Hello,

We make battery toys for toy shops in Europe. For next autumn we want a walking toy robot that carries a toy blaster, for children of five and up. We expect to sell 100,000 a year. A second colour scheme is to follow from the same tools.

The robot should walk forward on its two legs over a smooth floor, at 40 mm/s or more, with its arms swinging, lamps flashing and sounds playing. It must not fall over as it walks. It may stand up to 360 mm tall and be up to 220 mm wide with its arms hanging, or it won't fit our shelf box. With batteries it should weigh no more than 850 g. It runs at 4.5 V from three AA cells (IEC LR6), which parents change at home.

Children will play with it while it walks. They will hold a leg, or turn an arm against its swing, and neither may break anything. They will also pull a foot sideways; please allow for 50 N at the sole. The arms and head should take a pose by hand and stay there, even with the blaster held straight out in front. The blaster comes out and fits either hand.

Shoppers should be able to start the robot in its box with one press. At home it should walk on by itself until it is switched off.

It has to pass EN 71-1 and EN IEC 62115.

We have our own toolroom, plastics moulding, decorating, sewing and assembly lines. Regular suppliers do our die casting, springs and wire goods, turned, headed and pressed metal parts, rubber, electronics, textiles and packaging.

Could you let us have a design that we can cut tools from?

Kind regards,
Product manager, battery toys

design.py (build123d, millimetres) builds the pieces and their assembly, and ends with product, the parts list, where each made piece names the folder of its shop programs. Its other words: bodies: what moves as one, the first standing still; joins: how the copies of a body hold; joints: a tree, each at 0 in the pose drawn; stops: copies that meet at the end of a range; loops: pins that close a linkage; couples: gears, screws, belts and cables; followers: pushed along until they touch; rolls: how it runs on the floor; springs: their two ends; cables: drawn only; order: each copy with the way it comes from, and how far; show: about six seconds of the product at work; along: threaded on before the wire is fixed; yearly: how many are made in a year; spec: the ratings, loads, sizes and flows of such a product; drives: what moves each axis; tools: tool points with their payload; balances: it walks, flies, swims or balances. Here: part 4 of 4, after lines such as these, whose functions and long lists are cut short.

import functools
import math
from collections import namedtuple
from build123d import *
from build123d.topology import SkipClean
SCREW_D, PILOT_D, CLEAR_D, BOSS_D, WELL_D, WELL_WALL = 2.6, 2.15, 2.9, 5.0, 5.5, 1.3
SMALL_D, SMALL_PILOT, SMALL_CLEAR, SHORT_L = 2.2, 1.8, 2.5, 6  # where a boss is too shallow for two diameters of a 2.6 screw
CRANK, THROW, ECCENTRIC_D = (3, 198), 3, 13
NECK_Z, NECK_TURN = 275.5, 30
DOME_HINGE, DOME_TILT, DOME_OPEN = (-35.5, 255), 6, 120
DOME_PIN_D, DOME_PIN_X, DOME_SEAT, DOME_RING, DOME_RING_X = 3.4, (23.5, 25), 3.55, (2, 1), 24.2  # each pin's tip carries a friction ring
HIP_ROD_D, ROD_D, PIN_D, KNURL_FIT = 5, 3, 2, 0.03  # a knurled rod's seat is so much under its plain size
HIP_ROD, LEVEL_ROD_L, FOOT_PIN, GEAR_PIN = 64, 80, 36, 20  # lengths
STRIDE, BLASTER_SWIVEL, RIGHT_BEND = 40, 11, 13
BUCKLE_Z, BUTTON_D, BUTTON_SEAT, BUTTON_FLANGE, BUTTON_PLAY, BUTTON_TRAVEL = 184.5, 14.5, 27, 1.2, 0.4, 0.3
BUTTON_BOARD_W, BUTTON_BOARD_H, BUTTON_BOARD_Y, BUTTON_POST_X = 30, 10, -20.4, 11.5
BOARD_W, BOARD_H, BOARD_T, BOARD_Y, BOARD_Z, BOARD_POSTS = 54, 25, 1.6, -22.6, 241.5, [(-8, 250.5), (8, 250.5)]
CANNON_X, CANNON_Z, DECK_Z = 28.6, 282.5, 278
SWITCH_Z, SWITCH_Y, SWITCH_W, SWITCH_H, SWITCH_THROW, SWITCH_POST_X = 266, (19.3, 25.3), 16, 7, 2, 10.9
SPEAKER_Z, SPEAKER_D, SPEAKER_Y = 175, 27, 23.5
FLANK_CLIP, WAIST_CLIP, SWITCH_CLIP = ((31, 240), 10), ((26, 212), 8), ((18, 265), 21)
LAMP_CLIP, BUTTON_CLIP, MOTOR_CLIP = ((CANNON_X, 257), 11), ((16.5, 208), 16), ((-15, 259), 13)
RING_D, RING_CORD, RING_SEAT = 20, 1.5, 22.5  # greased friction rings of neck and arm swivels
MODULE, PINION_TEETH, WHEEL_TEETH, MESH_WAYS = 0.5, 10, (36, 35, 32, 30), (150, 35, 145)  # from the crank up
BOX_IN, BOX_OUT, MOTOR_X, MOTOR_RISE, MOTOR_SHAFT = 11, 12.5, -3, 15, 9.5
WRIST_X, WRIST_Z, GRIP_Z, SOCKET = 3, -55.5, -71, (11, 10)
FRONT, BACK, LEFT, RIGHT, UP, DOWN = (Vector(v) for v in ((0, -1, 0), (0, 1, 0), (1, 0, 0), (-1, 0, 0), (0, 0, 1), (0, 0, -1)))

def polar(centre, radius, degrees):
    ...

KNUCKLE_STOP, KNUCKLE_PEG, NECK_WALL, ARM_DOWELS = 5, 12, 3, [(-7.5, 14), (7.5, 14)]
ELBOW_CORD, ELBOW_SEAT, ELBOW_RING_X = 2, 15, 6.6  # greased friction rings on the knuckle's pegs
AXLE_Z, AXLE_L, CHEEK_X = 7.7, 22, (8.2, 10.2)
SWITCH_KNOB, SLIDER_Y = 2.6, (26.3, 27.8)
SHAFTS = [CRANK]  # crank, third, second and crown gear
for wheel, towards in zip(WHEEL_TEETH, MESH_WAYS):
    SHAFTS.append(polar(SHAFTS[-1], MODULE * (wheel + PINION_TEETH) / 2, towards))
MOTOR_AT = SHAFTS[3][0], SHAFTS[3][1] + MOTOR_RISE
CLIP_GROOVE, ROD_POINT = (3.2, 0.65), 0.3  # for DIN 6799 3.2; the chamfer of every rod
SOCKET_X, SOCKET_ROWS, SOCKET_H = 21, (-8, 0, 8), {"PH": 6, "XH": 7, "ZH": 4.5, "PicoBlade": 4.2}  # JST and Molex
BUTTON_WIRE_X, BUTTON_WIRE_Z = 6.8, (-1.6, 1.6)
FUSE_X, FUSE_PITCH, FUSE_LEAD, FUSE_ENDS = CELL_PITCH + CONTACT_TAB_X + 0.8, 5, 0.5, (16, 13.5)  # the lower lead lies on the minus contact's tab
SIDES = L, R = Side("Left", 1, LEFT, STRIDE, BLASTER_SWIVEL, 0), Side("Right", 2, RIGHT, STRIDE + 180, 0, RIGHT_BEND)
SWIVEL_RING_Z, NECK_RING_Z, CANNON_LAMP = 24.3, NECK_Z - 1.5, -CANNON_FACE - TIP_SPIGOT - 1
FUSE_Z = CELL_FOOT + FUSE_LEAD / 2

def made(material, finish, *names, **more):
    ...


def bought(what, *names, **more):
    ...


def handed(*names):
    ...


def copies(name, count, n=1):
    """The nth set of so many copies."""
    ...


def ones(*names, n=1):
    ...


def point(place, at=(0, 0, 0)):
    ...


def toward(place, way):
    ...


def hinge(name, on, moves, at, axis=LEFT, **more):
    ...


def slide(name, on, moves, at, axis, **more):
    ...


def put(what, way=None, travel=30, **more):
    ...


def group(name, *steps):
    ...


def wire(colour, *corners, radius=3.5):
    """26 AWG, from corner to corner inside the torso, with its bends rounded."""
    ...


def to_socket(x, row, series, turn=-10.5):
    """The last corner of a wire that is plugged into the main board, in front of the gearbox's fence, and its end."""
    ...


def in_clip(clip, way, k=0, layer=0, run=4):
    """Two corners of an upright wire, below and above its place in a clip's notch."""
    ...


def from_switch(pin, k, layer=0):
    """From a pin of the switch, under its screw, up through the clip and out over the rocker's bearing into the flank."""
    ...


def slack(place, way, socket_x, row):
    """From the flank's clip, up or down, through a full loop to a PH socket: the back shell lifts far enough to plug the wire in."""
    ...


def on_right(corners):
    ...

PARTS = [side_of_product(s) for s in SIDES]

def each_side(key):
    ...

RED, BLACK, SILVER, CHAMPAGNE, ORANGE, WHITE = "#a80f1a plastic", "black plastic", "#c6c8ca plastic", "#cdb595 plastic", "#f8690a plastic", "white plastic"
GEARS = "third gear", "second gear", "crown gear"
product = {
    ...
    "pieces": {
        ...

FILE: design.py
        **made("PA6", BLACK, "Shoulder peg", "Shoulder rocker", *handed("leg lever")),
        **made("PA6-GF30", BLACK, "Levelling link"),
        **made("TPE", "black rubber", "Tyre"),
        **made("cold-heading steel C10C", "nickel", "Crankshaft", "Foot pin", "Ankle pin"),
        **made("bolt steel 23MnB4", "blackened steel", "Hip rod", "Levelling rod"),
        **made("steel DC01", "nickel", "Double contact", set=True),
        **made("steel DC01", "nickel", "Single contact"),
        **made("spring steel", "nickel", "Cell spring"),
        **made("spring steel", "steel", "Clutch spring", "Shoulder spring"),
        **made("FR4", "green", "Main board", "Button board"),
        **bought("TAPPING 2.6x8", *[f"{name} screw" for name in ("Torso", "Shoulder", "Head", "Door", "Board", "Gearbox", "Ear", "Hip", "Knee", "Shin", "Sole", "Pod", "Forearm")]),
        **bought(f"TAPPING {SMALL_D}x{SHORT_L}", "Button board screw", "Blaster screw"),
        **bought(f"washer-head tapping screw {SCREW_D} x {SHORT_L}, head 9", "Switch screw", "Lever screw", "Rocker screw", "Peg screw", finish="zinc steel", material="steel", grams=0.6,
                 threads=[{"male": True, "d": SCREW_D, "pitch": -0.9, "from": [0, 0, 0], "to": [0, 0, -SHORT_L]}]),
        **bought("screw retaining washer 2.6 x 4.5 x 0.4", "Door screw retainer", finish=WHITE, material="PA6", grams=0.01),
        **bought(f"ISO2338 {PIN_D}x{GEAR_PIN}", "Gear pin"),
        **bought(f"grooved pin ISO 8742 {PIN_D} x {AXLE_L}", "Roller axle", finish="zinc steel", material="steel", grams=0.55),  # its three ridges bite into the roller; drawn plain
        **bought(f"DIN6799 {CLIP_GROOVE[0]}", "Clutch clip"),
        **bought(f"ORING {RING_D}x{RING_CORD}", "Neck ring", "Swivel ring"),
        **bought(f"ORING {KNUCKLE_PEG}x{ELBOW_CORD}", "Elbow ring"),
        **bought(f"ORING {DOME_RING[0]}x{DOME_RING[1]}", "Dome ring"),
        **bought("CELL AA", "Cell"),
        **bought("resettable fuse, radial PTC, 6 V, holds 1.1 A", "Battery fuse", finish="yellow plastic", material="epoxy", grams=0.3),
        **bought("LED 3", "Cannon lamp"),
        **bought("brushed DC motor, size 130, 4.5 V 1.5 W, 8000 rpm", "Motor can", finish="zinc steel", material="steel", grams=12),
        **bought("brushed DC motor, size 130, 4.5 V 1.5 W, 8000 rpm", "Motor rotor", finish="copper", material="steel", grams=5),
        **bought("loudspeaker 27 mm, 8 ohm 0.25 W", "Speaker", finish="zinc steel", material="steel", grams=5),
        **bought("slide switch 2P3T, 6 V 1 A", "Slide switch", finish="zinc steel", material="steel", grams=1.2),
        **bought("slide switch 2P3T, 6 V 1 A", "Slide switch knob", finish=BLACK, material="PA6", grams=0.1),
        **bought("tactile switch 6 x 6 x 5, 12 V 50 mA", "Tactile switch", finish=BLACK, material="PA6", grams=0.2),
        **bought("tactile switch 6 x 6 x 5, 12 V 50 mA", "Tactile switch plunger", finish=BLACK, material="PA6", grams=0.05)},
    "bodies": {
        "torso": ["Torso front-1"],
        "crank": ones("Crankshaft", "Clutch hub", "Output gear", "Clutch spring", "Clutch clip") + copies("Eccentric", 2),  # at 0.08 to 0.12 N m, greased, the output gear lifts and slips on the hub
        **{name: ones(name.capitalize()) for name in GEARS},
        "rotor": ones("Motor rotor", "Motor pinion"),
        "head": ones("Head front", "Head back", "Head sensor", "Head screw", "Neck ring"),
        "dome": ["Chest dome-1", *copies("Dome ring", 2)],
        "button": ["Belt button-1"],
        "plunger": ["Tactile switch plunger-1"],
        "slider": ones("Switch slider", "Slide switch knob"),
        **{name: parts for part in PARTS for name, parts in part["bodies"].items()},
        "blaster": ones("Blaster left half", "Blaster right half", "Blaster core") + copies("Blaster screw", 3)},
    "joins": [
        ["Chest cannon-1", "Torso front-1", "glue"], ["Head sensor-1", "Head front-1", "glue"], ["Speaker-1", "Torso back-1", "glue"], ["Tactile switch-1", "Button board-1", "solder"],
        ["Motor pinion-1", "Motor rotor-1", "press"], ["Clutch hub-1", "Crankshaft-1", "press"], *[[name, "Gearbox right half-1", "press"] for name in ones("Hip rod", "Levelling rod")], ["Battery fuse-1", "Single contact-1", "solder"],
        *[[spring, plate, "solder"] for spring, plate in zip(copies("Cell spring", 3), ("Double contact-1", "Double contact-2", "Single contact-1"))], *each_side("joins")],
    "joints": [
        hinge("crank", "torso", "crank", (0, *CRANK)), *[hinge(name, "torso", name, (0, *at)) for name, at in zip(GEARS, SHAFTS[1:])], hinge("rotor", "torso", "rotor", (MOTOR_X, *MOTOR_AT), UP),
        hinge("neck", "torso", "head", (0, 0, NECK_RING_Z), UP, range=[-NECK_TURN, NECK_TURN], holds_by=["Neck ring-1", "Torso front-1"]),
        hinge("dome", "torso", "dome", (0, *DOME_HINGE), RIGHT, range=[0, DOME_OPEN], holds_by=["Dome ring-1", "Left chest panel-1"]),
        slide("button", "torso", "button", (0, -BUTTON_SEAT, BUCKLE_Z), BACK, range=[0, BUTTON_PLAY + BUTTON_TRAVEL]),
        slide("plunger", "torso", "plunger", (0, BUTTON_BOARD_Y - 3, BUCKLE_Z), BACK, range=[0, BUTTON_TRAVEL]),
        slide("mode switch", "torso", "slider", (0, SLIDER_Y[1], SWITCH_Z), LEFT, range=[-SWITCH_THROW, SWITCH_THROW], holds_by=["Slide switch knob-1", "Slide switch-1"]),
        *each_side("joints"),
        slide("blaster", "left forearm", "blaster", point(L.lower, (0, 0, GRIP_Z)), toward(L.lower, FRONT), range=[0, 38], comes_out=True, holds_by=["Blaster left half-1", "Left fist outer-1"])],  # both halves of the grip wedge in both halves of either fist
    "stops": [{"joint": "dome", "at": DOME_OPEN, "between": ["Chest dome-1", "Torso front-1"]}, *[{"joint": "neck", "at": at, "between": ["Head back-1", "Torso back-1"]} for at in (-NECK_TURN, NECK_TURN)], *each_side("stops")],
    "loops": each_side("loops"),
    "couples": [
        *[{"follows": name, "drive": drive, "ratio": -teeth / PINION_TEETH, "between": ones(name.capitalize(), wheel.capitalize())}
          for name, drive, wheel, teeth in zip(GEARS, ("crank", *GEARS), ("output gear", *GEARS), WHEEL_TEETH)],
        {"follows": "rotor", "drive": "crown gear", "ratio": WHEEL_TEETH[3] / PINION_TEETH, "between": ["Motor pinion-1", "Crown gear-1"]}],
    "followers": [{"joint": "plunger", "between": ["Tactile switch plunger-1", "Belt button-1"], "toward": -1}, *each_side("followers")],
    "springs": each_side("springs"),
    "drives": [{"joint": "crank", "by": ["Motor can-1", "Motor rotor-1"], "rated": 0.07, "peak": 0.15, "speed": 400}],
    "tools": each_side("tools"),
    "balances": True,  # it walks, but never lifts a foot and stands without power
    "rolls": {"along": list(FRONT), "wheels": each_side("wheels")},
    # One rail: 4.5 V from three AA cells, 1.1 A at most. The battery fuse on the minus contact guards every wire; the slide switch's middle position stops everything.
    # Motor 0.35 A (0.8 A at clutch slip, 1.2 A stalled): fuse F1, which holds 0.5 A and trips by 1 A, MOSFET Q1, socket J2 (JST XH).
    # Speaker 0.16 A and 0.21 W at most: Q3, J3 (JST PH). Cannon lamps 10 mA each: Q2, J5 and J6 (PicoBlade, wired alike). The chest lamp sits on the board.
    # Inputs of the voice chip: belt button, J4 (JST ZH); the switch's second pole (walk on without the button), with the supply on J1 (JST PH, three pins).
    # Wires lie in clips. Only those from the back shell have slack, looped in the flanks outside the guards; the plugs aren't drawn
    "cables": [
        wire("red", *on_right([(19.8, 15.2, 253.2), (21, 14.6, 251), (28, 14.6, 251), (29, 21.5, 260), *from_switch((2, SWITCH_Z + 1.25), 0)[::-1]])),  # plus to the switch's upper common
        wire("red", *[(-2, SWITCH_Y[0] - 3, SWITCH_Z + 1.25 * k) for k in (1, -1)]),  # link of the two commons, which feeds the second pole
        wire("red", (-4, 16.3, SWITCH_Z + 1.25), (-4, 11.5, SWITCH_Z + 1.25), (4, 11.5, SWITCH_Z + 2.3), (4, 16.3, SWITCH_Z + 1.25)),  # bridge of the two on positions
        *[wire(colour, *from_switch((4, SWITCH_Z + 1.25 * k), k), *in_clip(FLANK_CLIP, BACK, k, run=5)[::-1], *slack((k + 1) / 2, DOWN, SOCKET_X + 1 + k, 1))
          for colour, k in (("red", 1), ("yellow", -1))],  # switched plus, and walk on
        wire("black", (FUSE_X, FUSE_ENDS[1] - 0.5, FUSE_Z + FUSE_PITCH), (WAIST_CLIP[0][0], 11, FUSE_Z + FUSE_PITCH), in_clip(WAIST_CLIP, BACK)[1],
             *in_clip(FLANK_CLIP, BACK, 0, 1, 6), *slack(-1, UP, SOCKET_X - 2, 1)),  # minus
        *[wire(colour, (MOTOR_X + 1.3 * k, MOTOR_AT[0] + 7.3, MOTOR_AT[1] + 27), (MOTOR_X + 1.3 * k, 0.5, 261.5), (k / 2 - 3, -3, 268 + k / 2), (-7 + k / 2, -12, 268.3 + k / 2), (-9.5, -15.9, MOTOR_CLIP[0][1] + k / 2),
               (1.25 * k - SOCKET_X + 1, -15.9, MOTOR_CLIP[0][1] + k / 2), (k * 0.6 - 17, -9.5, 250), *to_socket(1.25 * k - SOCKET_X, 1, "XH", -9.5)) for colour, k in (("red", -1), ("blue", 1))],  # motor
        *[wire("white", *on_right([(9, SPEAKER_Y - 2.9, SPEAKER_Z + 3 - 2 * k), (14, 19, 187 - k), (22 + k / 2, 14, 194), *in_clip(WAIST_CLIP, BACK, k, run=6), *in_clip(FLANK_CLIP, BACK, k, run=6),
                                   *slack(k / 2, UP, SOCKET_X + k, 0)])) for k in (-1, 1)],  # speaker
        *[wire("green", (BUTTON_WIRE_X, BUTTON_BOARD_Y + BOARD_T, BUCKLE_Z + z), (7.5, -16, 187 + z), (12.5, -19, 194.5 + z), *in_clip(BUTTON_CLIP, FRONT, k, run=6), (19 + k * 0.6, -10.5, 226), *to_socket(SOCKET_X + 0.75 * k, 0, "ZH"))
          for z, k in zip(BUTTON_WIRE_Z, (1, -1))],  # belt button
        *[wire("orange", *[(s.sign * x, y, z) for x, y, z in ((CANNON_X + 1.25 * k, 4 - CANNON_LAMP, CANNON_Z), (CANNON_X + k, 0.7, CANNON_Z), (CANNON_X + k, 0.7, 272), (CANNON_X + k, -8, 272),
                                                                   *in_clip(LAMP_CLIP, FRONT, k)[::-1], (CANNON_X + 0.5 + k / 2, -8.5 - k * 0.6, 249.5), *to_socket(SOCKET_X + 0.6 * k, 2, "PicoBlade", -8.5 - k * 0.6))]) for s in SIDES for k in (-1, 1)]],  # cannon lamps
    "order": [
        group("motor", put(ones("Motor can", "Motor rotor")), put("Motor pinion-1", DOWN, 8)),
        group("clutch", put("Crankshaft-1"), put("Clutch hub-1", LEFT, 17), put("Output gear-1", LEFT, 15), put("Clutch spring-1", LEFT, 12), put("Clutch clip-1", (0, *polar((0, 0), 1, L.crank - 90)), 8)),
        group("dome", put("Chest dome-1"), *[put(f"Dome ring-{s.n}", s.out, 4) for s in SIDES]),
        *each_side("order"),
        group("skeleton", put("Gearbox right half-1"), put(copies("Gear pin", 3), LEFT, 12), put("Crown gear-1", LEFT, 22), put("@motor", LEFT, 25), put("Second gear-1", LEFT, 22), put("Third gear-1", LEFT, 22),
              put("@clutch", LEFT), put("Gearbox left half-1", LEFT, 22), put(copies("Gearbox screw", 3), RIGHT, 18), put("Hip rod-1", RIGHT, 48), put("Levelling rod-1", RIGHT, 56), *each_side("gear")),
        group("head", put("Head front-1"), put("Head sensor-1", BACK, 15), put("Head back-1", BACK, 15), put("Head screw-1", BACK, 25), put("Neck ring-1", DOWN, 8)),
        group("button board", put("Button board-1"), put(ones("Tactile switch", "Tactile switch plunger"), FRONT, 8)),
        *[group(name, put(plate), put(spring, way, 8)) for name, plate, spring, way in (("lower bridge", "Double contact-1", "Cell spring-1", UP), ("upper bridge", "Double contact-2", "Cell spring-2", DOWN),
                                                                                         ("minus contact", "Single contact-1", "Cell spring-3", UP))],
        group("back", put("Torso back-1"), put("Switch slider-1", FRONT, 45), put(ones("Slide switch", "Slide switch knob"), FRONT, 45), put(copies("Switch screw", 2), FRONT, 40), put("Speaker-1", FRONT, 40),
              *[put(name, BACK, 22) for name in ("@lower bridge", "@upper bridge", "@minus contact", "Single contact-2")], put("Battery fuse-1", FRONT, 25)),
        group("blaster", put("Blaster right half-1"), *[put(name, toward(L.lower, LEFT), 20) for name in ("Blaster core-1", "Blaster left half-1", copies("Blaster screw", 3))]),
        put("Torso front-1"), put("Chest cannon-1", FRONT, 10), put("@dome", FRONT, 20), put(ones(*handed("chest panel")), FRONT, 35),
        put("Belt button-1", BACK, 45), put("@button board", BACK, 40), put(copies("Button board screw", 2), BACK, 40), put("Main board-1", BACK, 40), put(copies("Board screw", 2), BACK, 40),
        put("@skeleton", BACK, 70), put(copies("Ear screw", 2), BACK, 35), *[put(f"@{side} cannon", path=[[0, 1.5, 0], [0, 0, 20]]) for side in ("left", "right")], put("@head", BACK, 40),
        put("@back", BACK, 65), put(copies("Torso screw", 3) + copies("Shoulder screw", 2), BACK, 40), *each_side("arm"),
        put(copies("Cell", 3), BACK, 20), put("Door screw retainer-1", BACK, 6), put("Battery door-1", path=[[0, 0, -1.3], [0, 15, 0]]), put("Door screw-1", BACK, 12), put("@blaster", toward(L.lower, FRONT), 42)],
    "show": [
        {"move": {"mode switch": SWITCH_THROW, "button": BUTTON_PLAY + BUTTON_TRAVEL}, "seconds": 0.3},
        {"light": True, "move": {"crank": 1080, "roll": 150, "button": 0}, "seconds": 2.7, "steady": True},
        {"move": {"left shoulder": 60, "left elbow": 30, "right shoulder": -30, "right elbow": 70, "right swivel": 20, "left swivel": -BLASTER_SWIVEL, "neck": 25}, "seconds": 1.2},
        {"move": {"dome": 70, "neck": -15}, "seconds": 0.8},
        {"move": {"crank": 1800, "roll": 250}, "seconds": 1.8, "steady": True}],
    "spec": {"size": [195, None, 320], "grams": 725, "volts": 4.5},
}
